Our shops are asked for a crystal regulator: a striking pendulum mantel clock in a polished metal case with glass on all four sides.
We plan to sell 300 a year to private homes, where the owner winds the clock once a week.

1. It stands on a mantelshelf: at most 185 mm wide, 155 mm deep and 285 mm high with its doors closed.
2. It weighs at most 5.5 kg, ready to run.
3. At least 80 mm of the dial is visible, so that it can be read across a room.
4. It goes and strikes for at least eight days on one winding, and is wound from the front.
5. It strikes one to twelve at the hours and a single blow at the half hours. The count still agrees with the hands after they have been moved forward. If the strike has run down, the clock keeps going.
6. The owner can trim the rate from the front by at least 2 minutes a day either way, without stopping the clock.
7. Everything the owner turns with a key fits standard clock keys: 3.25 to 4 mm across flats for winding, 1.75 to 2 mm for adjustment. One key, supplied, does both.
8. Each winding point takes 1 N m from the key without damage.
9. The pendulum comes off for carrying and goes back without tools. The owner can then even the beat, also without tools.
10. The movement can be seen from the sides and the back. For service it comes out at the front with the case left together, using nothing more than a small screwdriver.
11. The front and rear doors each open at least 90 degrees.
12. The clock lives in dry, heated rooms with house dust. The case is closed on every side; it need not be airtight.
13. The pendulum has the twin-jar mercury look that buyers expect of this kind of clock, but the clock contains no mercury.

**Design reasoning**

**What eight days and one key demand**

1. Eight days are 192 hours. A day has 2 × 78 blows at the hours and 24 at the half hours, 180 in all, so the strike side must store 1,440 blows. The worst load is 1 N m at a winding square.

**A pendulum that fits under the dial**

2. A half-second pendulum is 248 mm long. Plinth, floor, ceiling, cornice and cover take 52.5 mm, which leaves 232 mm even in a case of 285 mm, so it does not fit. I choose 10,368 beats an hour: a period of 0.694 s, and a length of 9.81 × 0.694² / 4π² = 0.120 m. The tip then hangs 2.2 mm above the floor plate in a case 256 mm high.

**Holding a movement in a glass box**

3. A seat board would cross the view of the pendulum. Instead the movement hangs behind its dial in a brass ring, 5 mm thick with a 99 mm bore, fixed to the ceiling and the two front posts. The round plates are 96 mm across and 30 mm apart, so they pass through the ring.

4. Screws through the bezel would show. Three 2 mm pins on the bezel's spigot enter notches in the ring, and a 30 degree twist brings them to a stop. A thumb screw under the ring locks them.

**Two trains, two springs**

5. One spring for both trains would stop the clock when the strike had used it up. Each train therefore has its own barrel.
   - Time: 84/12 × 80/10 = 56 hours a turn, so eight days take 3.4 turns.
   - Strike: 84/12 × 60/10 × 64/8 = 336 blows a turn, so eight days take 4.3 turns.
   - A spring of 18 × 0.25 × 1100 mm, in a 29.6 mm bore on a 9 mm core, gives about ten turns.
   - The barrels stand side by side, 35 mm apart, with 0.8 mm between their teeth.

6. The winding squares are 3.5 mm. The arbors are 42CrMo4: 1 N m gives at most 119 MPa, counting only the 3.5 mm round inside the square. Hardened ratchets of 24 teeth hold them.

**Beat and rate**

7. A recoil anchor pushes the train back at each beat, so its rate follows the spring's force closely. I use a dead-beat anchor of hardened tool steel over a 32-tooth wheel. Half a tooth pitch is 5.6 degrees; less 3.5 for the pallet and 0.6 for the tooth tip, 1.5 degrees remain for drop. The anchor's front pivot runs in an eccentric bush, which sets the depth.

8. Trimming at the rating nut means stopping the pendulum. For trimming from the front, a 1.75 mm square above twelve turns a screw through two crossed helical wheels. The screw moves a pair of chops along the suspension spring, 0.4 mm a turn and 0.8 mm either way. On a length of 120 mm, I estimate 2.4 minutes a day for each turn. The chops leave 0.07 mm for leaves of 0.06 mm.

9. The crutch sits on a slit collet. Pushed past the anchor's banking pins, it slips on its arbor and evens the beat by hand.

**A strike that cannot lose count**

10. A count wheel remembers only its last strike, so moving the hands puts it out of step. A rack that falls onto a twelve-step snail on the hour wheel's pipe reads the hour afresh each time. A two-lobed cam releases the strike; its lower lobe, for the half hour, frees the train but leaves the rack held.

11. If the strike has run down with the rack on the twelve step, the snail's wall would catch the rack's pin. That wall is bevelled and the pin is sprung, so the pin rides over.

**Weight, glass and doors**

12. A solid plinth, even with its feet cut out, is about 630 cm³, or 5.3 kg. I make it a hollow casting with 3.5 mm side walls, about 2 mm at the neck, and a 4.5 mm top flange.

13. Four posts of one grooved section hold the side panes and stop the doors. The door frames are 5.5 mm square section with a 3 mm glazing groove. Their pivots stand 2.75 mm in from the post's edge and 2 mm behind the face, which gives 107 degrees before the rails meet the post. A rubber plug in the free edge keeps each door shut.

**The mercury look**

14. Two 10 mm glass tubes between wavy brass yokes hold polished stainless slugs. A forked hook drops over the suspension's cross pin. A nut sets the height of the bob, and a set screw locks it.

**Making 300 a year**

- Plinth and cornice: investment cast brass, then drilled and polished. This allows thin walls.
- Posts, rails and stiles: drawn free-cutting brass, sawn and drilled. One section runs the full length.
- Plates, floor, ceiling, cover and levers: laser-cut sheet in stock thicknesses. The movement plates are 2 mm brass, with pivot holes and oil sinks machined on the mill.
- Wheels: 1 mm brass, laser cut, reamed and hobbed; the escape wheel's teeth are milled.
- Pinion arbors: C45, turned, hobbed, hardened and ground. Their involute leaves are shifted outward against undercut, and the wheels inward by the same amount, so the centre distances stay. Wheels press against 6 mm shoulders, which hold them square.
- Bezel, barrels and pillars: turned brass.
- Hands: pierced brass, gilded. Dial: engraved copper, painted white.
- Gong: coiled spring wire.

**Bought**

Panes, rubber channel and plugs, glass tubes, mainsprings, suspension spring, screws, dowels, spring pins, taper pins and washers.

**Order of assembly**

1. Press the wheels on their arbors; fit springs and lids to the barrels.
2. Stand barrels, trains, anchor and hammer arbor in the back plate, lower the front plate and pin the pillars.
3. Add ratchets, clicks, motion work and strike levers, then the crutch, back cock and regulator.
4. Fit dial, bezel and hands.
5. Screw the posts to floor and plinth, with the ring screwed to the backs of the front posts. Drop in the side panes; add ceiling, gong, cornice and cover.
6. Twist in the movement, lock it, and set the hammer 0.8 mm off the gong.
7. Hang the doors and the pendulum, then set the beat.

**Check against the brief**

1. Size: met, 165 × 140 × 256 mm.
2. Mass: met, 4.8 kg by calculation.
3. Dial: met, 91 mm.
4. Eight days: met in turns, 3.4 and 4.3 of about ten. The swing that the springs keep up is to be tested.
5. Strike: met by its geometry, as each snail step lets the rack fall one more 3 degree tooth; a full round of twelve hours is to be tested. That the clock keeps going with the strike run down is not shown yet: the time train must be seen to push the pin over the ramp.
6. Trim: 4.8 minutes a day either way by estimate, to be tested. So is the 0.01 mm play of the chops on the bought leaves.
7. Keys: met, 3.5 and 1.75 mm, with sockets 0.1 mm larger on one key.
8. 1 N m: met by calculation in the winding work. The arbor sees at most 119 MPa, the 2 mm spring hook 69 MPa (222 N), the ratchet tooth 71 MPa and the M2 click screw 81 MPa in shear (167 N), as long as it clamps its bush tight. The softest of them, a class 4.8 screw, yields in shear at about 190 MPa. The key, and the trains that feel this torque once a spring is fully wound, are to be tested.
9. Pendulum and beat: no tools needed; the slip force of the crutch's collet is to be tested.
10. Service: met. Unhook the pendulum, take the hammer off by one set screw, loosen the thumb screw and twist. The side and rear panes leave the movement in view.
11. Doors: met, 107 degrees.
12. Dust: met, closed on every side but not sealed.
13. Mercury: met, none.

Trade-offs I accept, and one still open:
- The 2 mm holes for door pivots and knobs leave 0.3 mm of brass toward the glazing groove. It may bulge into the rubber, so this one stays open; I will look at the first door, and if it bulges, the holes must move outward.
- The finials are smooth and only finger-tight.
- The rating nut is smooth too and clamps nothing, so the bob depends on its set screw.

design.py (build123d, millimetres) builds the pieces and their assembly, and ends with product, the parts list, where each made piece names the folder of its shop programs. Its other words: bodies: what moves as one, the first standing still; joins: how the copies of a body hold; joints: a tree, each at 0 in the pose drawn; after: joints that move first; holds_by: the pair that keeps a setting, or hand, or load; loose: taken away before the rest moves; flexible: thin and springy; stops: copies that meet at the end of a range; couples: gears, screws, belts and cables; followers: pushed along until they touch; springs: their two ends; order: each copy with the way it comes from, and how far; show: about six seconds of the product at work; comes_out: pulls right out; beside: lies by the product; pushed: stays until it is moved on; bends: pressed aside as the other moves; in_place: wound, tied or threaded where it sits; yearly: how many are made in a year; spec: the ratings, loads, sizes and flows of such a product; tolerances: datums, sizes and fits that matter, by piece. Part 1 of 3:

FILE: design.py
"""Crystal regulator: an eight-day rack-striking pendulum clock in a brass case with four bevelled panes."""
from math import acos, atan, atan2, cos, degrees, dist, hypot, pi, radians, sin, sqrt, tan

from build123d import *


def polar(r, angle, at=(0, 0)):
    return at[0] + r * cos(radians(angle)), at[1] + r * sin(radians(angle))


def bearing(a, b):
    return degrees(atan2(b[1] - a[1], b[0] - a[0]))


def meet(a, ra, b, rb):
    """The point ra from a and rb from b, left of the way from a to b."""
    d = dist(a, b)
    return polar(ra, bearing(a, b) + degrees(acos((ra ** 2 + d ** 2 - rb ** 2) / (2 * ra * d))), a)


def beside(at, angle, along, left=0):
    return polar(left, angle + 90, polar(along, angle, at))


# Case
CORNER = (69, 56.5)  # centre of the corner rounds of plinth and cornice
PLINTH_H, FLOOR_T, POST_H, CEILING_T, CORNICE_H, COVER_T = 36.5, 1.5, 203.2, 2, 11, 1.5
FLOOR_Z = PLINTH_H + FLOOR_T
CEILING_Z = FLOOR_Z + POST_H
CORNICE_Z = CEILING_Z + CEILING_T
MIDDLE_Z = FLOOR_Z + POST_H / 2
PLINTH_FLANGE, CORNICE_FLANGE, WINDOW = 4.5, 3, (114, 90)
FOOT_L, ARCH_H = 26, 8.3
FRONT, SIDE, JAMB, POST_BACK = 58.5, 71, 63.5, 44  # the posts' faces, from the middle of the case
POST_SCREW = (67, 52.5)
RAIL_W, RAIL_T, RAIL_R, GROOVE_W, GROOVE_D, SIDE_GROOVE = 5.5, 5.5, 0.9, 3, 2.2, 67.9
SIDE_RAIL_L, BED, BED_LIP = 2 * POST_BACK - 0.5, 1, 0.3  # rubber round the edge of a pane
DOOR_W, DOOR_GAP, DOWEL_IN = 125.5, 0.45, 2  # a wave washer is squeezed into the gap at each end
DOOR_H, DOOR_Z = POST_H - 2 * DOOR_GAP, FLOOR_Z + DOOR_GAP
STILE_L = DOOR_H - 2 * RAIL_W
CORNER_PIN_D, CORNER_PIN_L, CORNER_PIN_IN = 1, 10, (RAIL_W - GROOVE_D) / 2  # in the middle of the knob stile's web
HINGE = (DOOR_W / 2 - DOWEL_IN, DOWEL_IN - FRONT)
DOOR_SWING = int(2 * degrees(atan2(JAMB - HINGE[0], DOWEL_IN)))  # the rails meet the post's corner
STOP_GAP, STILE_RELIEF = 0.55, 0.15
BUFFER_Z, BUFFER_D, BUFFER_IN, BUFFER_OUT = -8, 3, 1.8, 1.2  # rubs on the post and keeps the door shut
DOOR_LIGHT, SIDE_LIGHT = (DOOR_W - 2 * RAIL_W, STILE_L), (2 * POST_BACK, POST_H - 2 * RAIL_W)
KNOB_Z, GLASS_T, BEVEL = 141.5, 3, (4.5, 0.9)
BOSSES = [(-30, -8), (30, -8)]
DIAL_Z, MOVEMENT_Y = 178.5, -1.5
CARRIER_D, CARRIER_BORE, CARRIER_T, LUG_X, LUG_W, BRACKET_W = 106, 99, 5, 64.2, 9, 13
BRACKET_SCREWS = [(x, CARRIER_T / 2 - POST_BACK) for x in (-3.5, 3.5)]
NOTCHES, TWIST = (0, 90, 180), 30  # bayonet
BAYONET_STOP = polar(50.8, -TWIST - 1.8)
THUMB_D, THUMB_RIM = 8, (1.6, 4.2)  # the rim has a fine knurl
GONG_Y, GONG_Z, GONG_R, GONG_STEP, GONG_D, GONG_ROOT = 27.5, 185, 40, 1.75, 1.6, 18
STAND_X, STAND_SCREW = 13, 5
STAND_SCREWS = [(STAND_X + x, GONG_Y) for x in (-STAND_SCREW, STAND_SCREW)]

# Movement: x and y as seen from the front, z forward from inside the back plate
PLATE_D, PLATE_T, GAP, SHAKE = 96, 2, 30, 0.1
FACE = GAP + PLATE_T
PLAY, TIGHT, LIGHT = 0.05, 0.025, 0.015  # off and on a shaft's diameter
DOWEL_TIGHT, DOWEL_FREE = 1.98, 2.02  # under- and oversize reamers for bought 2 mm dowels
PIVOT_HOLE, PIVOT_PLAY, OIL_SINK, WHEEL_BORE, PIN_HOLE, BACKLASH = 1, 0.04, 0.6, 3.5, 0.8, 0.12
# Module, teeth, profile shift; involute teeth for cycloidal ones
# 56 hours or 336 blows to a turn of a barrel; 10,368 beats an hour.
GEARS = {
    "barrel": (0.4, 84, -0.3), "first pinion": (0.4, 12, 0.3),
    "intermediate": (0.4, 80, -0.4), "centre pinion": (0.4, 10, 0.4),
    "centre": (0.3, 108, -0.4), "third": (0.3, 96, -0.4), "pinion": (0.3, 8, 0.4),
    "second": (0.4, 60, -0.4), "pin pinion": (0.4, 10, 0.4),
    "pin": (0.3, 64, -0.4), "gathering": (0.3, 56, -0.4), "warning": (0.3, 54, -0.4),
    "cannon": (0.4, 15, 0.2), "minute": (0.4, 45, -0.2), "minute pinion": (0.4, 12, 0.3), "hour": (0.4, 48, -0.3),
    "regulator": (0.3, 12, 0),
}
HELIX = {"regulator": 45}  # two right-handed wheels on crossed axes
TOPPED = {"pinion": 0.1}  # modules off the tips, so that the leaves keep a land


def pitch_d(gear):
    return GEARS[gear][0] * GEARS[gear][1] / cos(radians(HELIX.get(gear, 0)))


def depth(wheel, pinion="pinion"):
    return (pitch_d(wheel) + pitch_d(pinion)) / 2


ESCAPE_R, ESCAPE_TEETH, SPAN = 12, 32, 7.5  # dead-beat anchor over 7.5 teeth
HALF_SPAN = SPAN * 180 / ESCAPE_TEETH
ANCHOR_DEPTH = ESCAPE_R / cos(radians(HALF_SPAN))
PALLET_W, TOOTH_TIP, LIFT, LOCK, SWING = 3.5, 0.6, 3, 1, 4  # degrees; 1.5 are left for drop

CENTRE, TIME_BARREL, STRIKE_BARREL = (0, 0), (17.5, -14), (-17.5, -14)
REGULATOR, ANCHOR = (0, 43), (0, 33.5)
INTERMEDIATE = meet(CENTRE, depth("intermediate", "centre pinion"), TIME_BARREL, depth("barrel", "first pinion"))
THIRD = polar(depth("centre"), 86)
ESCAPE = meet(ANCHOR, ANCHOR_DEPTH, THIRD, depth("third"))
ANCHOR_WAY, ANCHOR_BACK, ANCHOR_SLOPE = bearing(ESCAPE, ANCHOR) - 90, 3, 30
BANKING_PINS = [beside(ANCHOR, ANCHOR_WAY - side * (90 + ANCHOR_SLOPE - SWING) + 90, 7.5, side * (ANCHOR_BACK + 1)) for side in (-1, 1)]
BUSH_D, BUSH_THROW, BUSH_TOP, BUSH_SLOT = 3.5, 0.5, FACE + 1.2, 0.8
BUSH = polar(BUSH_THROW, ANCHOR_WAY, ANCHOR)
MINUTE = polar(depth("minute", "cannon"), 270)
SECOND = polar(depth("barrel", "first pinion"), 135, STRIKE_BARREL)
PIN = polar(depth("second", "pin pinion"), 66, SECOND)
GATHERING = polar(depth("pin"), 33, PIN)
WARNING = polar(depth("gathering"), 118, GATHERING)
FLY = polar(depth("warning"), 72, WARNING)
HAMMER = polar(14, 168, PIN)
PILLARS = [polar(43, a) for a in (35, 145, 215, 325)]
DIAL_FEET = [polar(43, a) for a in (60, 180, 300)]

# Back face of each wheel and lever
BARREL_Z, BARREL_H, BARREL_D, BARREL_BORE, BARREL_END, CORE_D = 3, 21, 31.6, 29.6, 1.2, 9
HOOK_Z, HOOK_D, HOOK_HEAD, HOOK_NECK, EYE_D = BARREL_Z + BARREL_H / 2, 2, 4, 2.7, 4.2
WHEEL_Z = {"first": 25.2, "centre": 1.2, "third": 19, "escape": 8, "pin": 3.3, "gathering": 14, "warning": 25.5}
ANCHOR_Z, FLY_Z, CRUTCH_Z = 7.75, 3.8, -4
CANNON_Z, STUD_Z, CAM_Z, LIFTER_Z, HOUR_Z, SNAIL_Z, RACK_Z = 32.8, 32.9, 34.2, 34.3, 35.6, 38.3, 39.7
SHORT_TOP, LONG_TOP = 36.7, 41.2  # ends of the pipes on the studs
DIAL_PLATE_Z, ENAMEL_Z, HOUR_HAND_Z, MINUTE_HAND_Z, HAND_T = 43, 44.5, 47, 48.2, 0.5
WHEEL_T, LEVER_T, CAM_T = 1, 1.5, 1.2
SHOULDER_D = 6  # each wheel is pressed home against a shoulder of its arbor
FLY_R, FLY_L, FLY_T, FLY_HUB, FLY_BORE = 7, 16, 1, 4, 2.1
FLY_SPRING = (0.2, 2.6, 3, 3.3, 2.3)  # wire, outside, active coils, free and fitted length; the fly slips at 0.13 N mm
HOUR_COLLET_L, COLLET_SLIT, LEAD = 2.2, 1, 0.15
WINDING_SQUARE, REGULATING_SQUARE, HAND_SQUARE = 3.5, 1.75, 3  # clock key sizes No. 5 and No. 0000
REGULATING_END = (43, 47.5)
DIAL_D, TRACK, TICK_W = 91, (38, 39.8), 0.55
MINUTES_TO = 7

# Winding work
RATCHET_R, RATCHET_TEETH, CLICK_PIVOT, CLICK_BACK = 7, 24, (7, 9.5), 11
TIME_TURN = bearing(TIME_BARREL, INTERMEDIATE) + 3.5 * 360 / GEARS["barrel"][1]
STRIKE_TURN = bearing(STRIKE_BARREL, SECOND) + 8.5 * 360 / GEARS["barrel"][1]
WINDING = [(TIME_BARREL, TIME_TURN + 225), (STRIKE_BARREL, STRIKE_TURN + 75)]  # arbor, and the side its click lies on
BLADE_L, BLADE_W, BLADE_T, PRELOAD, SPRING_HOLES = 24, 0.45, 0.5, 0.5, [(1, 4), (6, 4)]  # the hammer's spring
CLICK_BLADE_W, CLICK_BLADE_T, CLICK_PRELOAD, CLICK_HOLES = 0.6, 1, 0.8, [(1, 4), (11, 4)]  # screw and steady pin; presses with 0.6 N
BRIDGE_L, BRIDGE_T = 11, 3

# Strike work
RACK_R, RACK_PITCH, RACK_TOOTH, TAIL_R, TAIL_D = 38, 3, 1.6, 20, 1.2
GATHER_R = 2.65
TAIL_TIP, TAIL_SCREW, TAIL_T, RAMP = SNAIL_Z + 0.25, 5.5, 0.3, 0.9
RACK = meet(GATHERING, RACK_R + 1.9, CENTRE, 21.5)
RACK_END = bearing(RACK, GATHERING) + 3.45 * RACK_PITCH  # the last tooth, when all are gathered
RACK_TAIL = bearing(RACK, CENTRE) - 49
FALLS = [RACK_PITCH * (hour - 0.05) for hour in range(1, 13)]
HOOK = polar(21, 82, polar(RACK_R - 1, RACK_END, RACK))
HOOK_DEEP, HOOK_LIFT = 3.2, 9.8  # how far the beak drops behind the last tooth; degrees that it is raised
LOCKED = bearing(GATHERING, HOOK) + degrees(acos(2.4 / dist(GATHERING, HOOK)))  # the pallet on the hook's stop
WARNING_RUN = 180 / 7
LIFTER = (-24.2, 0.5)
LIFTING_PIN = polar(25, 86.5, LIFTER)
CAM_LOW, CAM_HALF, CAM_HOUR = 3.5, 6.1, 7.2
PIN_R, PINS, PIN_PHASE = 6, 8, 9  # pins of the pin and warning wheels
WARNING_PIN = meet(WARNING, PIN_R, LIFTER, sqrt(dist(WARNING, LIFTER) ** 2 - PIN_R ** 2))
FLAG_WAY, FLAG_R, FLAG_W, FLAG_L = bearing(LIFTER, WARNING_PIN) + 3.6, dist(LIFTER, WARNING_PIN) - 0.58, 3.6, 7
FLAG = beside(LIFTER, FLAG_WAY, FLAG_R - 2, -0.65)
TAIL_WAY, HAMMER_TAIL, HEEL = bearing(HAMMER, PIN), 8.4, 4
HAMMER_REST = beside(HAMMER, 270, HEEL + 0.5, -2)
HAMMER_SPRING = beside(HAMMER, 270, HEEL + BLADE_L, 1 - PRELOAD)
HAMMER_Z, HAMMER_ARM, SHANK_Z, SHANK_D, SHANK_BEND = MOVEMENT_Y - GONG_Y, 37, -8, 1.4, 4
HAMMER_GAP, HAMMER_SCREW_Z = 0.8, -4.75  # the thin shank springs on across the gap to the gong
# Torsion springs round the levers' pipes: pitch, turns (negative for a left hand), end of the hooked tip, degrees of preload
WIRE_D, COIL_R, COIL_Z, LEG_L, TIP_R = 0.3, 2.6, FACE + 0.6, 6, 0.6
LIFTER_SPRING, HOOK_SPRING = (0.4, 3, LIFTER_Z + 1.5, 40), (1.5, -4, LONG_TOP, 30)  # 0.9 and 0.5 N mm
LIFTER_COIL, HOOK_COIL = 32.7, 246  # where the legs leave the coil
SPRING_SEATS = [beside(LIFTER, LIFTER_COIL, COIL_R, -LEG_L), beside(HOOK, HOOK_COIL, COIL_R, LEG_L)]

# Back cock, suspension and regulator
COCK_T, COCK_SCREWS, COCK_PINS = 8, [(-11, 40), (11, 40)], [(-10, 32), (10, 32)]
SUSPENSION_Y, SUSPENSION_Z, HANG_Y, LEAF_T = 38, -16.1, 22.25, 0.06
COCK_BACK, COCK_ROOM = -PLATE_T - COCK_T, (12, 4)
PEG, PEG_END, PEG_SLIT, SHELF_W, SHELF_END = (4.6, 3.5), SUSPENSION_Z - 3.3, 6.4, 15.2, -15.3
SHELF_Y = (SUSPENSION_Y - PEG[1] / 2, SUSPENSION_Y + PEG[1] / 2)
CURB_Y, SLIDER_T, TRAVEL, CHOP_SLIT, WAY_DEPTH = 29, 3.2, 0.8, 0.07, 1.5
CHOP_T, CHOP_FRONT, CHOP_LAND, CHOP_SCREW, CHOP_END, JAW_W = 2, 13, 19.6, 21.5, 23.5, 3.2  # behind the plate's inner face
SCREW_X, SCREW_Z, SCREW_PITCH, WHEEL_W, REGULATOR_PIN_Z = pitch_d("regulator"), -13, 0.4, 3, 0.5
GUIDE_SLOT, SLIDER_SPRING = (2.6, 2 + PLAY), (0.4, 3.6, 3, 5.6, SHELF_Y[0] - CURB_Y - SLIDER_T)
CRUTCH_L, CRUTCH_W, CRUTCH_SEAT, CRUTCH_COLLET, BEAT = 30, 2.5, 2.5, (-5.6, -2.6), 12  # it slips on its arbor at 10 N mm
FORK_W, FORK_L = 9, CRUTCH_Z - SUSPENSION_Z + 6
FORK_SLOT = [(4, 0), (1.575, 3.5), (1.575, 10)]  # half width, from the tip
CRUTCH_PINS = [beside(ANCHOR, 270 + side * BEAT, 20, side * (CRUTCH_W / 2 + 1)) for side in (-1, 1)]

# Pendulum, measured from its tip; hung on the suspension it swings like a plain one of 120 mm
YOKE_T, LOWER_YOKE_Z, UPPER_YOKE_Z, HOOK_FOOT, HOOK_SEAT, PENDULUM_L = 8.3, 21.5, 78, 152.5, 160.5, 162.5
HOOK_BAR, HOOK_SLIT, HOOK_LEAD = (4, 4.5), 7, 0.5
ROD_D, SIDE_ROD_X, VIAL_X, VIAL_D, VIAL_L, SOCKET, SLUG_L = 3, 21, 10.2, 10, 58, 5.4, 33
VIAL_Z = LOWER_YOKE_Z + YOKE_T - SOCKET
RATING = [-3.5, 5]  # how far the nut can lower and raise the bob
PENDULUM_TIP, PENDULUM_LEAN = (62.4, -86.1, 0), 8.97
FERRULE_L = 3
WING_T, KEY_RINGS, KEY_LEAD, WINDING_SLIT, REGULATING_SLIT = 1.5, 15, 0.4, (-10, -1), (1.5, 8.6)


def outline(*points):
    """A closed figure; a third number rounds that corner."""
    with BuildSketch() as figure:
        Polygon([p[:2] for p in points], align=None)
        for r in sorted({p[2] for p in points if len(p) == 3}):
            ends = figure.vertices()
            fillet([ends.sort_by_distance((*p[:2], 0))[0] for p in points if p[2:] == (r,)], r)
    return figure.sketch


def turned(*points):
    """A round piece from its half section of (radius, z)."""
    with BuildPart() as piece:
        with BuildSketch(Plane.XZ):
            add(outline(*points))
        revolve(axis=Axis.Z)
    return piece.part


def shaft(z, *steps, bore=0):
    """A stepped round piece from z; each step is (diameter, end), and a third number tapers it to that diameter."""
    points = [(bore / 2, z)]
    for d, end, *taper in steps:
        points += [(d / 2, z), ((taper or [d])[0] / 2, end)]
        z = end
    return turned(*dict.fromkeys(points), (bore / 2, z))


def coil(wire, outside, coils, free, fitted):
    return shaft(0, (outside, fitted), bore=outside - 2 * wire)


def holes(d, *places):
    with Locations(*places):
        Circle(d / 2, mode=Mode.SUBTRACT)


def bar(a, b, width, mode=Mode.ADD):
    SlotCenterPoint(((a[0] + b[0]) / 2, (a[1] + b[1]) / 2), b, width, mode=mode)


def bore(d, at, way, length):
    with Locations(Plane(at, z_dir=way)):
        Cylinder(d / 2, length, align=(Align.CENTER, Align.CENTER, Align.MIN), mode=Mode.SUBTRACT)


def countersink(d, at, way):
    with Locations(Plane(at, z_dir=way)):
        Cone(d / 2, 0, d / 2, align=(Align.CENTER, Align.CENTER, Align.MIN), mode=Mode.SUBTRACT)


def cut(size, at):
    with Locations(at):
        Box(*size, mode=Mode.SUBTRACT)


def square_end(flats, start, end):
    with PolarLocations(flats / 2 + 1, 4), Locations((0, 0, (start + end) / 2)):
        Box(2, 8, end - start, mode=Mode.SUBTRACT)


def pin_hole(z):
    bore(PIN_HOLE, (0, -3, z), (0, 1, 0), 6)


def tip_d(gear):
    module, _, shift = GEARS[gear]
    return pitch_d(gear) + 2 * module * (1 + shift - TOPPED.get(gear, 0))


def teeth(gear):
    """Involute teeth of 20 degrees, the first along x."""
    module, count, shift = GEARS[gear]
    angle = atan(tan(radians(20)) / cos(radians(HELIX.get(gear, 0))))
    base, tip = pitch_d(gear) / 2 * cos(angle), tip_d(gear) / 2
    root = pitch_d(gear) / 2 - module * (1.25 - shift)
    low = max(root, base)

    def half(r):
        roll = acos(base / r)
        return degrees((pi / 2 + 2 * shift * tan(angle) - BACKLASH / 2) / count + tan(angle) - angle - tan(roll) + roll)

    pitch = 360 / count
    with BuildLine() as tooth:
        for side in (-1, 1):
            ThreePointArc([polar(r, side * half(r)) for r in (low, (low + tip) / 2, tip)])
            if low > root:
                Line(polar(root, side * half(low)), polar(low, side * half(low)))
        Line(polar(tip, -half(tip)), polar(tip, half(tip)))
        Line(polar(root, half(low)), polar(root, pitch - half(low)))
    return Face(Wire([edge.rotate(Axis.Z, pitch * i) for i in range(count) for edge in tooth.edges()]))


def geared(blank, gear, start, end):
    with BuildPart() as piece:
        add(blank)
        with BuildSketch(Plane.XY.offset(start)):
            Circle(tip_d(gear) / 2 + 1)
            add(teeth(gear), mode=Mode.SUBTRACT)
        extrude(amount=end - start, mode=Mode.SUBTRACT)
    return piece.part


def skew_wheel(middle):
    """One of the regulator's two wheels; half way up, a tooth lies along x."""
    twist = degrees(2 * WHEEL_W * tan(radians(HELIX["regulator"])) / pitch_d("regulator"))
    piece = Solid.extrude_linear_with_rotation(teeth("regulator"), (0, 0, 0), (0, 0, WHEEL_W), twist)
    return Pos(0, 0, middle - WHEEL_W / 2) * Rot(0, 0, -twist / 2) * piece


# ---------------------------------------------------------------- case

def corners(x, y):
    return [(x, y), (-x, y), (-x, -y), (x, -y)]


def moulding(*profile):
    """A solid block with the profile (overhang, z) run round its four sides and round corners."""
    low, high = profile[0][1], profile[-1][1]
    section = outline((0, low), *profile, (0, high))
    with BuildPart() as block:
        with Locations((0, 0, (low + high) / 2)):
            Box(2 * CORNER[0], 2 * CORNER[1], high - low)
        for i, corner in enumerate(corners(*CORNER)):
            plane = Plane(corner, x_dir=polar(1, 90 * i), z_dir=polar(1, 90 * i - 90))
            face = plane * section.face()
            revolve(face, Axis(corner, (0, 0, 1)), 90)
            extrude(face, 2 * CORNER[1 - i % 2], plane.z_dir)
    return block.part


def plinth_outside():
    return moulding((13.5, 0), (13.5, 26.4, 0.6), (12.3, 26.4), (12.3, 28.2, 0.6), (5, 29.4, 6.4), (4.6, PLINTH_H))


def make_plinth():
    with BuildPart() as plinth:
        add(plinth_outside())
        add(moulding((10, 0), (10, 23, 3), (3, 27, 2), (3, PLINTH_H - PLINTH_FLANGE, 0.7)), mode=Mode.SUBTRACT)  # hollow
        with BuildSketch():
            RectangleRounded(*WINDOW, 8)
        extrude(amount=PLINTH_H, mode=Mode.SUBTRACT)
        for plane, half in ((Plane.XZ, CORNER[0] + 13.5 - FOOT_L), (Plane.YZ, CORNER[1] + 13.5 - FOOT_L)):
            with BuildSketch(plane):
                add(outline((-half, 0), (half, 0), (half - 2.5, ARCH_H, 9), (2.5 - half, ARCH_H, 9)))
            extrude(amount=90, both=True, mode=Mode.SUBTRACT)
        with BuildSketch():
            with Locations(corners(*POST_SCREW)):
                Circle(3.4 / 2)
            with Locations(HINGE, (-HINGE[0], -HINGE[1])):
                Circle(3 / 2)  # M3
        extrude(amount=PLINTH_H, mode=Mode.SUBTRACT)
    return plinth.part


def cornice_outside():
    return moulding((3, 0), (3.8, 4.2, 4), (8.6, 5.3), (9.4, 5.3, 0.5), (9.4, 7), (11.7, 7, 1.9), (11.7, CORNICE_H, 1.9))


def make_cornice():
    with BuildPart() as cornice:
        add(cornice_outside())
        add(moulding((1.4, CORNICE_FLANGE, 0.6), (1.4, 6, 1), (7.5, 8.5, 1), (7.5, CORNICE_H)), mode=Mode.SUBTRACT)  # hollow
        with BuildSketch():
            RectangleRounded(*WINDOW, 8)
            with Locations(corners(*POST_SCREW)):
                Circle(3.4 / 2)
        extrude(amount=CORNICE_H, mode=Mode.SUBTRACT)
    return cornice.part


def slab(overhang):
    RectangleRounded(2 * (CORNER[0] + overhang), 2 * (CORNER[1] + overhang), overhang)


def make_floor():
    with BuildPart() as floor:
        with BuildSketch():
            slab(3.6)
            holes(3.4, *corners(*POST_SCREW))
            holes(3.2, HINGE, (-HINGE[0], -HINGE[1]))
        extrude(amount=FLOOR_T)
    return floor.part


def make_ceiling():
    with BuildPart() as ceiling:
        with BuildSketch():
            slab(4.4)
        extrude(amount=CEILING_T)
        fillet(ceiling.edges().group_by(Axis.Z)[0], 1)
        with BuildSketch():
            with Locations(corners(*POST_SCREW), BOSSES, BRACKET_SCREWS, STAND_SCREWS):
                Circle(3.4 / 2)
            with Locations(HINGE, (-HINGE[0], -HINGE[1])):
                Circle(2.1 / 2)
        extrude(amount=CEILING_T, mode=Mode.SUBTRACT)
    return ceiling.part


def make_cover():
    with BuildPart() as cover:
        with BuildSketch():
            slab(10)
        extrude(amount=COVER_T)
        fillet(cover.edges().group_by(Axis.Z)[-1], 1)
    return cover.part


def make_cover_boss():
    with BuildPart() as boss:
        add(shaft(0.2, (8, CORNICE_H - 1.5), (14, CORNICE_H), bore=3))  # M3
    return boss.part

def post_section():
    """The right front post: a stop for the door, a corner bead, and a groove for the side pane."""
    stop = RAIL_T + STOP_GAP - FRONT
    left, right, bottom = SIDE_GROOVE - GROOVE_W / 2, SIDE_GROOVE + GROOVE_W / 2, -POST_BACK - GROOVE_D
    points = [(JAMB, -FRONT), (SIDE - 4.2, -FRONT), (SIDE - 4.2, 0.5 - FRONT), (SIDE - 0.5, 0.5 - FRONT, 3.2), (SIDE - 0.5, 4.2 - FRONT),
              (SIDE, 4.2 - FRONT), (SIDE, -POST_BACK), (right, -POST_BACK), (right, bottom), (left, bottom), (left, -POST_BACK),
              (JAMB - 1.5, -POST_BACK), (JAMB - 1.5, stop), (JAMB, stop)]
    return outline(*[(x - POST_SCREW[0], y + POST_SCREW[1], *r) for x, y, *r in points])


def post(lug_z=None):
    with BuildPart() as piece:
        extrude(post_section(), POST_H / 2, both=True)
        for end in (-1, 1):
            bore(3, (0, 0, end * POST_H / 2), (0, 0, -end), 9)  # M3
        if lug_z:
            bore(2, (LUG_X - POST_SCREW[0], POST_SCREW[1] - POST_BACK, lug_z), (0, -1, 0), 6.5)  # M2
    return piece.part


def make_right_post():
    return post(DIAL_Z - MIDDLE_Z)


def make_left_post():
    return post(MIDDLE_Z - DIAL_Z)


def make_rear_post():
    return post()


def rail_section():
    """Outer edge on x = 0, face on y = 0, and the groove for the pane."""
    near, far = (RAIL_T - GROOVE_W) / 2, (RAIL_T + GROOVE_W) / 2
    return outline((0, 0, RAIL_R), (RAIL_W, 0), (RAIL_W, near), (RAIL_W - GROOVE_D, near), (RAIL_W - GROOVE_D, far), (RAIL_W, far),
                   (RAIL_W, RAIL_T), (0, RAIL_T, RAIL_R))


def make_side_rail():
    with BuildPart() as rail:
        extrude(rail_section(), SIDE_RAIL_L / 2, both=True)
    return rail.part


def door_rail(end):
    """The pivot passes through this end, and the corner dowel through the other."""
    with BuildPart() as rail:
        extrude(rail_section(), DOOR_W / 2, both=True)
        with BuildSketch(Plane.YZ), Locations((RAIL_T / 2, 0)):
            RectangleRounded(RAIL_T, DOOR_W, RAIL_R)
        extrude(amount=RAIL_W, mode=Mode.INTERSECT)
        bore(DOWEL_TIGHT, (0, DOWEL_IN, end * HINGE[0]), (1, 0, 0), RAIL_W)
        bore(CORNER_PIN_D, (0, RAIL_T / 2, end * (CORNER_PIN_IN - DOOR_W / 2)), (1, 0, 0), RAIL_W)
    return rail.part


def make_door_rail():
    return door_rail(-1)


def make_door_top_rail():
    return door_rail(1)


def stile(d, x, y):
    with BuildPart() as piece:
        extrude(rail_section(), STILE_L / 2, both=True)
        for end in (-1, 1):
            bore(d, (x, y, end * STILE_L / 2), (0, 0, -end), 6)
    return piece.part


def make_hinge_stile():
    """Its face stands back, so that the rails, which hold the pivots, stop the open door."""
    with BuildPart() as piece:
        add(stile(DOWEL_TIGHT, DOWEL_IN, DOWEL_IN))
        cut((2 * RAIL_W, 2 * STILE_RELIEF, STILE_L), (0, 0, 0))
    return piece.part


def make_knob_stile():
    with BuildPart() as piece:
        add(stile(CORNER_PIN_D, CORNER_PIN_IN, RAIL_T / 2))
        bore(2, (DOWEL_IN, 0, KNOB_Z - DOOR_Z - DOOR_H / 2), (0, 1, 0), RAIL_T)
        bore(BUFFER_D, (0, RAIL_T / 2, BUFFER_Z), (1, 0, 0), BUFFER_IN)
    return piece.part


def make_knob():
    with BuildPart() as knob:
        add(turned((0, -4.5), (1 + TIGHT / 2, -4.5), (1 + TIGHT / 2, 0), (2, 0), (2, 1), (1.4, 1.8, 0.8), (1.4, 4, 0.8), (2.7, 5.4), (2.7, 7.5, 0.5), (0, 7.5)))
    return knob.part


def slotted_screw(*steps, slot=1):
    """Shank steps from the tip up to the head's seat at z = 0, then the head."""
    with BuildPart() as screw:
        add(shaft(*steps))
        cut((slot, 10, 1.2), (0, 0, steps[-1][1]))
    return screw.part


def make_door_pivot():  # M3; its pin passes through the rail into the stile
    pin = DOWEL_TIGHT - PLAY
    return slotted_screw(-15.5, (1.2, -15, pin), (pin, 0.1 - PLINTH_FLANGE - FLOOR_T), (2.35, 0.2 - PLINTH_FLANGE), (3, -1), (2.3, 0), (4.4, 1.6))


def pane(width, height):
    """Fills grooves that are width and height apart at their lips; the bevel faces +z."""
    with BuildPart() as glass:
        Box(width + 2 * (GROOVE_D - BED), height + 2 * (GROOVE_D - BED), GLASS_T, align=(Align.CENTER, Align.CENTER, Align.MIN))
        top = glass.faces().sort_by(Axis.Z)[-1]
        chamfer(top.edges(), *BEVEL, reference=top)
    return glass.part


def bedding(width, height):
    with BuildPart() as channel:
        with BuildSketch(Plane.XY.offset(-BED_LIP)):
            Rectangle(width + 2 * GROOVE_D, height + 2 * GROOVE_D)
            Rectangle(width + 0.4, height + 0.4, mode=Mode.SUBTRACT)
        extrude(amount=GROOVE_W)
        add(pane(width, height), mode=Mode.SUBTRACT)
    return channel.part


def make_carrier():
    top = CEILING_Z - DIAL_Z
    with BuildPart() as carrier:
        with BuildSketch() as plan:
            Circle(CARRIER_D / 2)
            Rectangle(2 * LUG_X + 4.4, LUG_W)
            Rectangle(BRACKET_W, top, align=(Align.CENTER, Align.MIN))
            fillet([v for v in plan.vertices() if abs(hypot(v.X, v.Y) - CARRIER_D / 2) < 0.01], 2)
            holes(CARRIER_BORE, CENTRE)
            for way in NOTCHES:
                bar(polar(CARRIER_BORE / 2 - 2, way), polar(CARRIER_BORE / 2 + 1.2, way), 4, Mode.SUBTRACT)
            holes(2.4, (-LUG_X, 0), (LUG_X, 0))
        extrude(amount=CARRIER_T)
        for x, _ in BRACKET_SCREWS:
            bore(3, (x, top, CARRIER_T / 2), (0, -1, 0), 6)  # M3
        bore(3, (0, -CARRIER_D / 2, CARRIER_T / 2), (0, 1, 0), 5)  # M3
        bore(1.05, (*BAYONET_STOP, 0), (0, 0, 1), 2)
    return carrier.part


def make_thumb_screw():  # M3; its cone seats in a hole of the bezel's spigot and clamps it in the carrier
    r, (low, high) = THUMB_D / 2, THUMB_RIM
    return turned((0, -4.15), (0.5, -4.15), (1.5, -3.15), (1.5, 0.5), (1.15, 0.5), (1.15, low), (r, low, 0.8), (r, high, 0.8), (0, high))


def make_gong():
    with BuildPart() as gong:
        with BuildLine(Plane.XZ) as path:
            Line((GONG_ROOT, 0), (0, 0))
            for i in range(4):
                CenterArc((0, -GONG_R - i % 2 * GONG_STEP), GONG_R - i * GONG_STEP, 90 + 180 * i, 180)
        with BuildSketch(Plane.YZ.offset(GONG_ROOT)):
            Circle(GONG_D / 2)
        sweep(path=path.line)
    return gong.part


def make_gong_stand():
    drop, foot = CEILING_Z - GONG_Z, STAND_SCREW + 4
    with BuildPart() as stand:
        with BuildSketch():
            add(outline((-foot, 0), (-foot, -9, 1), (-5, -9, 2.5), (-5, -drop - 2, 1), (5, -drop - 2, 1), (5, -9, 2.5), (foot, -9, 1), (foot, 0)))
        extrude(amount=CARRIER_T / 2, both=True)
        bore(GONG_D + 0.1, (-5, -drop, 0), (1, 0, 0), 10)
        for x in (-STAND_SCREW, STAND_SCREW):
            bore(3, (x, 0, 0), (0, -1, 0), 6)  # M3
    return stand.part


# ---------------------------------------------------------------- dial and hands

BAYONET_Z, SPIGOT_R = POST_BACK + MOVEMENT_Y - CARRIER_T - 1.15, CARRIER_BORE / 2 - 0.1
SPIGOT_L = 9.3  # it runs on 1.5 diameters behind the bayonet pins


def make_bezel():
    back, lip = POST_BACK + MOVEMENT_Y, DIAL_D / 2 + 0.25
    with BuildPart() as bezel:
        add(turned((47, back - SPIGOT_L), (SPIGOT_R, back - SPIGOT_L), (SPIGOT_R, back), (53, back), (53, 44.8, 0.6), (52.1, 44.8), (52.1, 45.7, 0.6), (51.1, 45.7),
                   (50.6, 47.8, 1.9), (47.2, 47.8), (47.2, 48.7, 0.7), (lip, 48.7, 0.7), (lip, ENAMEL_Z), (47, ENAMEL_Z)))
        for way in NOTCHES:
            bore(DOWEL_TIGHT, (*polar(46, way - TWIST), BAYONET_Z), polar(1, way - TWIST), 4)
        bore(2.1, (0, -46, back - CARRIER_T / 2), (0, -1, 0), 4)
    return bezel.part


def openings():
    holes(8, CENTRE)
    holes(9.6, TIME_BARREL, STRIKE_BARREL)
    holes(3.6, REGULATOR)


def make_dial_plate():
    with BuildPart() as plate:
        with BuildSketch():
            Circle(46.9)
            openings()
        extrude(amount=ENAMEL_Z - DIAL_PLATE_Z)
        with Locations([(*foot, ENAMEL_Z - DIAL_PLATE_Z) for foot in DIAL_FEET]):
            CounterSinkHole(1.5, 2, counter_sink_angle=90)
    return plate.part


def minute_track():
    """Ticks as (inner radius, outer radius, angle), and the arcs that join them as (radius, start, sweep)."""
    ticks = [(*TRACK, a) if a % 30 else (TRACK[0] - 2, TRACK[1] + 1, a) for a in range(0, 360, 6)]
    return ticks, [(r, a + 6, 18) for r in TRACK for a in range(0, 360, 30)]


def make_dial():
    ticks, arcs = minute_track()
    with BuildPart() as dial:
        with BuildSketch():
            Circle(DIAL_D / 2)
            openings()
        extrude(amount=1)
        with BuildSketch(Plane.XY.offset(1)):
            for inner, outer, a in ticks:
                with Locations(polar((inner + outer) / 2, a)):
                    Rectangle(outer - inner + 0.3, TICK_W, rotation=a)
            for r, start, sweep in arcs:
                add(stroke(CENTRE, r, start, sweep, 0.28))
        extrude(amount=-0.3, mode=Mode.SUBTRACT)
    return dial.part


def make_dial_foot(riveted=True):
    tip = [(1.5, ENAMEL_Z - 0.5), (2, ENAMEL_Z), (0, ENAMEL_Z)] if riveted else [(1.5, ENAMEL_Z + 0.19), (0, ENAMEL_Z + 0.19)]
    with BuildPart() as foot:
        add(turned((0, GAP - 2), (1.2, GAP - 2), (1.475, GAP - 1.7), (1.475, FACE), (2.5, FACE), (2.5, DIAL_PLATE_Z), (1.5, DIAL_PLATE_Z), *tip))
        pin_hole(GAP - PIN_HOLE / 2)
    return foot.part


def stroke(centre, r, start, sweep, width=0.7):
    with BuildSketch() as figure:
        with BuildLine(mode=Mode.PRIVATE) as line:
            CenterArc(centre, r, start, sweep)
        SlotArc(line.edge(), width)
    return figure.sketch


def both_sides(*points):
    return [*points, *[(-x, y, *r) for x, y, *r in reversed(points) if x]]


def make_minute_hand():
    with BuildPart() as hand:
        with BuildSketch():
            Circle(4.7)
            add(outline(*both_sides((1.6, 4), (2.3, 5), (1.7, 5.5), (2.2, 6.4))))
            for scroll in (((0.7, 9.2), 3.3, -75, 255), ((-0.9, 9.9), 1.7, 150, 140), ((0, 7.3), 1, 60, 200), ((0.7, 15), 2.4, -40, 320),
                           ((1.7, 14.6), 1.2, 120, 180), ((0.1, 18.5), 1.1, -30, 290), ((1.3, 22.3), 2.9, 118, 124), ((-1.3, 22.3), 2.9, -62, 124),
                           ((0.4, 26.8), 1.8, 105, 150), ((-0.4, 26.8), 1.8, -75, 150)):
                add(stroke(*scroll))
            add(outline((-1.8, 11.2), (-2.9, 13.6), (-0.6, 12.2)))  # leaves
            add(outline((2.8, 14.4), (4.1, 15.2), (2.7, 16.2)))
            for y in (20, 24.8):
                add(outline(*both_sides((0.8, y - 0.5), (1.9, y), (0.8, y + 0.5))))
            add(outline(*both_sides((0.5, 28.4), (2.2, 28.1), (1.6, 29.3), (2.3, 30.2), (0.5, 32.6, 6), (0.25, 41.5))))
            Rectangle(HAND_SQUARE + 0.1, HAND_SQUARE + 0.1, mode=Mode.SUBTRACT)
        extrude(amount=HAND_T)
    return hand.part


def make_hour_hand():
    with BuildPart() as hand:
        with BuildSketch():
            for scroll in (((4.1, 13.6), 3.2, -110, 300), ((4.1, 12.3), 1.5, 20, 250), ((1.6, 8.7), 1.4, -100, 215)):
                add(stroke(*scroll))
            add(outline((6.6, 15.2), (8.1, 14.4), (7.3, 13.7), (8, 12.4), (6.9, 12.2)))  # leaves
            mirror(about=Plane.YZ)
            Circle(4.7)
            add(outline(*both_sides((1.6, 4), (2.4, 5), (1.7, 5.6), (2, 6.8), (0.6, 7.6), (0.6, 12.6), (1.1, 13.4), (0.7, 16.4), (2.8, 17.3), (4, 18.6),
                                    (1.8, 18.3), (1.2, 19), (2.2, 20.7), (3.2, 21.8), (1.1, 21.6), (2.3, 24), (0.8, 23.6), (1.1, 25.2), (0.35, 25.8),
                                    (0.8, 27.4, 2), (0.2, 30.5))))
            holes(5.1, CENTRE)
            bar((0, -2), (0, -5), 0.5, Mode.SUBTRACT)  # slit like its collet
        extrude(amount=HAND_T)
    return hand.part


def make_hour_collet():  # slit, so that it pushes on with 8 N and turns under a finger
    with BuildPart() as collet:
        add(shaft(-HOUR_COLLET_L, (6.5, 0), bore=5))
        cut((COLLET_SLIT, 4, 6), (0, -3, 0))
    return collet.part


def make_hand_collet():
    return turned((1, 0), (3.3, 0), (3.3, 0.6, 0.3), (2.2, 1.5, 2), (1, 1.5))


# ---------------------------------------------------------------- frame and power

CLICK_SPRINGS = [(beside(barrel, way, CLICK_BACK - CLICK_PRELOAD, 2 + BLADE_L), way - 90) for barrel, way in WINDING]  # root and direction
CLICK_SCREWS, STEADY_PINS = ([beside(*spring, *hole) for spring in CLICK_SPRINGS] for hole in CLICK_HOLES)
HAMMER_SCREWS = [beside(HAMMER_SPRING, 90, along, -left) for along, left in SPRING_HOLES]
PIVOTS = [THIRD, ESCAPE, PIN, WARNING, FLY]
FRONT_OILED = {PIVOT_HOLE: PIVOTS, 2: [INTERMEDIATE, SECOND, HAMMER], 2.5: [GATHERING]}
FRONT_HOLES = {0.5: SPRING_SEATS, DOWEL_TIGHT: STEADY_PINS, 2.5: [REGULATOR, MINUTE, LIFTER, RACK, HOOK],
               3: [CENTRE, *PILLARS, *DIAL_FEET], BUSH_D: [BUSH], 4.5: [TIME_BARREL, STRIKE_BARREL]}
FRONT_TAPS = [*CLICK_SCREWS, *[place for barrel, way in WINDING for place in (beside(barrel, way, *CLICK_PIVOT), polar(BRIDGE_L, way - 90, barrel))]]
BACK_OILED = {PIVOT_HOLE: [*PIVOTS, GATHERING], 2: [CENTRE, INTERMEDIATE, SECOND]}
BACK_HOLES = {DOWEL_TIGHT: [HAMMER_REST, *BANKING_PINS, *CRUTCH_PINS, *COCK_PINS], 2.5: [HAMMER], 3: [REGULATOR, *PILLARS], 3.5: [ANCHOR],
              4.5: [TIME_BARREL, STRIKE_BARREL]}
BACK_TAPS = [*COCK_SCREWS, *HAMMER_SCREWS]


def plate(oiled, bores, taps, outside):
    """The pivot holes have oil sinks in the face at the height outside."""
    with BuildPart() as piece:
        with BuildSketch():
            Circle(PLATE_D / 2)
            for d, places in (*oiled.items(), *bores.items()):
                holes(d, *places)
            holes(2, *taps)  # M2
        extrude(amount=PLATE_T)
        for d, places in oiled.items():
            for place in places:
                countersink(d + 2 * OIL_SINK, (*place, outside), (0, 0, -1 if outside else 1))
    return piece.part


def make_back_plate():
    return plate(BACK_OILED, BACK_HOLES, BACK_TAPS, 0)


def make_front_plate():
    with BuildPart() as piece:
        add(plate(FRONT_OILED, FRONT_HOLES, FRONT_TAPS, PLATE_T))
        with BuildSketch():  # the warning flag reaches through here
            bar(beside(LIFTER, FLAG_WAY, FLAG_R - 0.6, 0.9), beside(LIFTER, FLAG_WAY - 9, FLAG_R - 0.6, -1.9), 2.4)
        extrude(amount=PLATE_T, mode=Mode.SUBTRACT)
    return piece.part


def make_pillar(riveted=True):
    tip = [(1.5, FACE), (2, FACE), (2, FACE + 0.4), (0, FACE + 0.4)] if riveted else [(1.5, FACE + 0.71), (0, FACE + 0.71)]
    with BuildPart() as pillar:
        add(turned((0, -4), (1.2, -4), (1.475, -3.7), (1.475, 0), (2.5, 0), (2.5, GAP), (1.5, GAP), *tip))
        pin_hole(-PLATE_T - PIN_HOLE / 2)
    return pillar.part


def make_barrel():
    seat = BARREL_H - BARREL_END
    with BuildPart() as barrel:
        add(turned((2.5, 0), (BARREL_D / 2, 0), (BARREL_D / 2, BARREL_H), (15, BARREL_H), (15, seat), (BARREL_BORE / 2, seat),
                   (BARREL_BORE / 2, BARREL_END), (2.5, BARREL_END)))
        bore(HOOK_HEAD, (0, 0, BARREL_H / 2), (0, 1, 0), BARREL_D)
        with BuildSketch():
            add(teeth("barrel"))
            holes(BARREL_D, CENTRE)
        extrude(amount=2.5)
    return barrel.part


def make_barrel_lid():
    return shaft(BARREL_H - BARREL_END, (30.07, BARREL_H), bore=5)


def make_barrel_arbor():
    low, high = BARREL_Z + BARREL_END + SHAKE, BARREL_Z + BARREL_H - BARREL_END - SHAKE
    with BuildPart() as arbor:
        add(shaft(-2.3, (4.5 - PLAY, SHAKE), (5 - PLAY, low), (CORE_D, high), (5 - PLAY, GAP - SHAKE),
                  (4.5 - PLAY, ENAMEL_Z - 0.8), (4.5 - PLAY, ENAMEL_Z, WINDING_SQUARE - 0.6)))
        square_end(WINDING_SQUARE, FACE + SHAKE, ENAMEL_Z)
        bore(HOOK_D, (0, CORE_D / 2, HOOK_Z), (0, -1, 0), 3.5)
    return arbor.part


def make_spring_hook():
    """From outside the barrel: a flange that the spring pulls against the wall, the seat, and the head that the eye lies under."""
    return shaft((BARREL_BORE - BARREL_D) / 2 - 0.5, (5, (BARREL_BORE - BARREL_D) / 2), (HOOK_HEAD + TIGHT, 0), (HOOK_NECK, 0.5), (HOOK_HEAD - 0.1, 1))


def make_arbor_hook():
    return shaft(-3, (HOOK_D + TIGHT, 0), (HOOK_NECK, 0.35), (HOOK_HEAD - 0.1, 0.8))


def make_mainspring():
    """Half turns from the core to the wall; the second and the last but one stand off from the hooks."""
    strip, width, count, room = 0.25, 18, 34, 1.05
    inner, outer = CORE_D / 2, BARREL_BORE / 2 - strip
    radii = [inner, inner, *[inner + room + (outer - inner - 2 * room) * i / (count - 1) for i in range(count)], outer, outer]
    with BuildPart() as spring:
        with BuildSketch():
            with BuildLine():
                for side in (0, strip):
                    for i, (a, b) in enumerate(zip(radii, radii[1:])):
                        CenterArc(((-1) ** i * (a - b) / 2, 0), (a + b) / 2 + side, 180 * i, 180)
                Line((inner, 0), (inner + strip, 0))
                Line((-outer, 0), (-outer - strip, 0))
            make_face()
        extrude(amount=width / 2, both=True)
        bore(EYE_D, ((HOOK_NECK - EYE_D) / 2, inner - 1.5, 0), (0, 1, 0), 1.5 + strip + 0.05)
        bore(EYE_D, ((EYE_D - HOOK_NECK) / 2, outer - 0.5, 0), (0, 1, 0), 1)
    return spring.part


def make_ratchet():
    pitch = 360 / RATCHET_TEETH
    with BuildPart() as ratchet:
        with BuildSketch():
            add(outline(*[polar(r, pitch * i + a) for i in range(RATCHET_TEETH) for r, a in ((RATCHET_R, -1.5), (RATCHET_R, 0), (RATCHET_R - 1, 0))]))
            Rectangle(WINDING_SQUARE + 0.15, WINDING_SQUARE + 0.15, mode=Mode.SUBTRACT)
        extrude(amount=LEVER_T)
    return ratchet.part


def make_ratchet_bridge():
    with BuildPart() as bridge:
        with BuildSketch():
            bar(CENTRE, (BRIDGE_L, 0), 7)
            holes(4.6, CENTRE)
            holes(2.2, (BRIDGE_L, 0))
        extrude(amount=BRIDGE_T)
        cut((2 * RATCHET_R + 1, 8, 2 * (LEVER_T + 2 * SHAKE)), (0, 0, 0))
    return bridge.part

def make_click():
    """Drawn about the ratchet's centre, with its tip in the tooth on x."""
    x, y = CLICK_PIVOT
    with BuildPart() as click:
        with BuildSketch():
            add(outline((RATCHET_R - 0.92, 0.1), (7.4, 0.07), (CLICK_BACK, 1.2, 0.8), (CLICK_BACK, 3, 0.8), (9.4, 5), (9.4, y), (5.2, y), (7.2, 3.2, 2), (7, 1.5)))
            with Locations(CLICK_PIVOT):
                Circle(2.8)
            holes(3, CLICK_PIVOT)
        extrude(amount=LEVER_T)
    return click.part


def make_click_bush():
    return shaft(-SHAKE, (3 - PLAY, LEVER_T + SHAKE), bore=2.05)


def blade(width, thickness, fixings, hole):
    """The blade runs along x from its root and presses toward -y."""
    foot = fixings[1][0] + 2.4
    with BuildPart() as spring:
        with BuildSketch():
            add(outline((-2.5, 0, 1), (BLADE_L + 0.6, 0), (BLADE_L + 0.6, width), (-0.5, width, 0.5), (-0.5, 1.8, 0.5), (foot, 1.8, 2), (foot, 6.2, 2), (-2.5, 6.2, 2)))
            holes(hole, *fixings)
        extrude(amount=thickness)
    return spring.part


def make_click_spring():
    return blade(CLICK_BLADE_W, CLICK_BLADE_T, CLICK_HOLES, 2.05)


def make_flat_spring():
    return blade(BLADE_W, BLADE_T, SPRING_HOLES, 2.1)


# ---------------------------------------------------------------- wheel trains

def crossings(rim):
    with BuildSketch() as windows:
        Circle(rim)
        Circle(3.4, mode=Mode.SUBTRACT)
        for way in (0, 90):
            Rectangle(2 * rim + 1, 1.4, rotation=way, mode=Mode.SUBTRACT)
        fillet(windows.vertices(), 0.5)
    return windows.sketch


def wheel(gear, crossed=True, pins=(), hole=WHEEL_BORE):
    with BuildPart() as piece:
        with BuildSketch():
            add(teeth(gear))
            holes(hole, CENTRE)
            if crossed:
                add(crossings(tip_d(gear) / 2 - 2.1), mode=Mode.SUBTRACT)
            if pins:
                holes(1.05, *pins)
        extrude(amount=WHEEL_T)
    return piece.part


def meshing(gear, at, pinion):
    """The angle that turns a gap of the wheel toward its pinion."""
    return bearing(at, pinion) + 180 / GEARS[gear][1]


PIN_WAYS = [bearing(PIN, HAMMER) + PIN_PHASE + 360 * i / PINS for i in range(PINS)]
PIN_HOLES = [polar(PIN_R, way - meshing("pin", PIN, GATHERING)) for way in PIN_WAYS]
WARNING_HOLES = [polar(PIN_R, bearing(WARNING, WARNING_PIN) - meshing("warning", WARNING, FLY))]


def make_intermediate_wheel():
    return wheel("intermediate")


def make_centre_wheel():
    return wheel("centre")


def make_third_wheel():
    return wheel("third")


def make_second_wheel():
    return wheel("second")


def make_pin_wheel():
    return wheel("pin", False, PIN_HOLES)


def make_gathering_wheel():
    return wheel("gathering")


def make_warning_wheel():
    return wheel("warning", False, WARNING_HOLES)


def make_minute_wheel():
    return wheel("minute")


def make_hour_wheel():
    return wheel("hour", False, hole=5.5)


def escape_tooth(way=0):
    """One tooth, from its back corner over the tip to the gullet ahead of it; the wheel runs clockwise."""
    return [polar(ESCAPE_R, way + TOOTH_TIP), polar(ESCAPE_R, way), (*polar(ESCAPE_R - 3.1, way + 2.6), 0.55)]


def make_escape_wheel():
    with BuildPart() as piece:
        with BuildSketch():
            add(outline(*[p for i in range(ESCAPE_TEETH) for p in escape_tooth(-360 * i / ESCAPE_TEETH)]))
            holes(WHEEL_BORE, CENTRE)
            add(crossings(ESCAPE_R - 3.2), mode=Mode.SUBTRACT)
        extrude(amount=WHEEL_T)
    return piece.part


FINE, STOUT, SEAT = PIVOT_HOLE - PIVOT_PLAY, 2 - PLAY, WHEEL_BORE + TIGHT
PINIONS = {"first": ("first pinion", 2.6, 6), "centre": ("centre pinion", 24.4, 27.2), "third": ("pinion", 0.7, 3),
           "escape": ("pinion", 18.2, 20.8), "pin": ("pin pinion", 24.4, 27.2),
           "gathering": ("pinion", 2.5, 5.2), "warning": ("pinion", 13.2, 15.8), "fly": ("pinion", 24.6, 27.4),
           "cannon": ("cannon", CANNON_Z, CAM_Z), "minute": ("minute pinion", STUD_Z + WHEEL_T, SHORT_TOP)}


def leaves(name, d):
    gear, start, end = PINIONS[name]
    return (d, start), (tip_d(gear), end)


def seat_from_front(name, d):
    return (d, WHEEL_Z[name] - 0.8), (SHOULDER_D, WHEEL_Z[name]), (SEAT, WHEEL_Z[name] + WHEEL_T), (SEAT, WHEEL_Z[name] + WHEEL_T + 0.3, SEAT - LEAD)


def seat_from_back(name, d):
    return (d, WHEEL_Z[name] - 0.6), (SEAT - LEAD, WHEEL_Z[name] - 0.3, SEAT), (SEAT, WHEEL_Z[name] + WHEEL_T), (SHOULDER_D, WHEEL_Z[name] + WHEEL_T + 0.6)


def nosed(d, end):
    """A step that ends in a lead-in."""
    return (d, end - LEAD), (d, end, d - 2 * LEAD)


def arbor(name, pivot, *steps, nose=None):
    """A pinion arbor: its back pivot, the steps between the plates, and a front pivot or nose."""
    return geared(shaft(-PLATE_T, (pivot - 2 * LEAD, LEAD - PLATE_T, pivot), (pivot, SHAKE), *steps, *(nose or nosed(pivot, FACE))), *PINIONS[name])


INSIDE, BODY = GAP - SHAKE, 1.75  # an arbor's body lies under the roots of its leaves
COLLET_PIN_Z = MINUTE_HAND_Z + HAND_T + 1.5 + PIN_HOLE / 2


def make_first_arbor():
    return arbor("first", STOUT, *leaves("first", 2.5), *seat_from_front("first", 2.5), (2.5, INSIDE))


def make_centre_arbor():
    with BuildPart() as piece:
        add(arbor("centre", STOUT, *seat_from_back("centre", 3), *leaves("centre", 3), (3.3, INSIDE),
                  nose=[(3 - PLAY, CANNON_Z - 0.5), (STOUT, COLLET_PIN_Z + 1.1)]))
        pin_hole(COLLET_PIN_Z)
    return piece.part


def make_third_arbor():
    return arbor("third", FINE, *leaves("third", BODY), *seat_from_front("third", BODY), (BODY, INSIDE))


def make_escape_arbor():
    return arbor("escape", FINE, *seat_from_back("escape", BODY), *leaves("escape", BODY), (BODY, INSIDE))


def make_pin_arbor():
    return arbor("pin", FINE, *seat_from_back("pin", 2), *leaves("pin", 2), (2, INSIDE))


def make_gathering_arbor():
    return arbor("gathering", FINE, *leaves("gathering", BODY), *seat_from_back("gathering", BODY), (BODY, 29), (3, INSIDE),
                 nose=[(2.5 - PLAY, RACK_Z), (2 + LIGHT, LONG_TOP)])


def make_warning_arbor():
    return arbor("warning", FINE, *leaves("warning", BODY), *seat_from_front("warning", BODY), (BODY, INSIDE))


def make_fly_arbor():
    return arbor("fly", FINE, (2 + LIGHT, FLY_Z + FLY_L), (2.8, FLY_Z + FLY_L + 0.7), *leaves("fly", BODY), (BODY, INSIDE))


def make_fly():
    """Loose on its arbor and carried by a light spring, so that it runs on when the train is stopped."""
    with BuildPart() as fly:
        Box(2 * FLY_R, FLY_T, FLY_L)
        Box(FLY_HUB, FLY_HUB, FLY_L)
        Hole(FLY_BORE / 2)
    return fly.part


def make_fly_collet():
    return shaft(-1.2, (4, 0), bore=2)


def make_cannon_pinion():
    top = MINUTE_HAND_Z + HAND_T - 0.05
    with BuildPart() as cannon:
        add(geared(shaft(CANNON_Z, (tip_d("cannon"), CAM_Z), (4.5 + TIGHT, HOUR_Z - 0.2), (4 - PLAY, top), bore=2), *PINIONS["cannon"]))
        square_end(HAND_SQUARE, MINUTE_HAND_Z, top)
    return cannon.part


def make_minute_pinion():
    return geared(shaft(STUD_Z, (SEAT, STUD_Z + WHEEL_T), (tip_d("minute pinion"), SHORT_TOP), bore=2), *PINIONS["minute"])


def make_hour_pipe():
    return shaft(HOUR_Z - 0.1, (5.5 + TIGHT, HOUR_Z + WHEEL_T), (7.5, SNAIL_Z), (5.5 + TIGHT, SNAIL_Z + WHEEL_T), (5.5 + TIGHT, SNAIL_Z + WHEEL_T + 0.4, 5.4),
                 (5.4, HOUR_HAND_Z - HOUR_COLLET_L), *nosed(5 + TIGHT, MINUTE_HAND_Z - 0.1), bore=4)


def stud(top):
    with BuildPart() as piece:
        add(shaft(GAP, (2.5 + TIGHT, FACE), (4, STUD_Z - SHAKE), (STOUT, top + 1.3)))
        pin_hole(top + 0.5)
    return piece.part


def make_short_stud():
    return stud(SHORT_TOP)


def make_long_stud():
    return stud(LONG_TOP)


# ---------------------------------------------------------------- escapement and regulator

def make_anchor():
    """The escape wheel's centre lies below it, on -y."""
    def corner(side, across, swing):  # a pallet's corner, which is on the teeth's circle at that swing
        p = polar(ESCAPE_R, 90 - side * HALF_SPAN + across * PALLET_W / 2, (0, -ANCHOR_DEPTH))
        return polar(hypot(*p), bearing(CENTRE, p) + swing)

    drop = (LIFT + LOCK) / 2
    with BuildPart() as anchor:
        with BuildSketch():
            for side in (-1, 1):
                lock, leave = corner(side, 1, side * (LIFT - drop)), corner(side, -1, -side * drop)
                top = 270 + side * 62
                with BuildLine():  # dead faces, struck from the arbor
                    ends = [polar(hypot(*p), top) for p in (lock, leave)]
                    for p, end in zip((lock, leave), ends):
                        RadiusArc(p, end, -side * hypot(*p))
                    Line(lock, leave)
                    Line(*ends)
                make_face()
            inner, outer = sorted(hypot(*end) for end in ends)
            add(outline(*both_sides((0, -2.6, 8), (*polar(inner - 1.5, 334), 2), polar(inner, 332), polar(outer, 332),
                                    (*beside(CENTRE, -ANCHOR_SLOPE, sqrt(outer ** 2 - ANCHOR_BACK ** 2), ANCHOR_BACK), 2), (0, ANCHOR_BACK / cos(radians(ANCHOR_SLOPE)), 3))))
            holes(3, CENTRE)
        extrude(amount=LEVER_T)
    return anchor.part
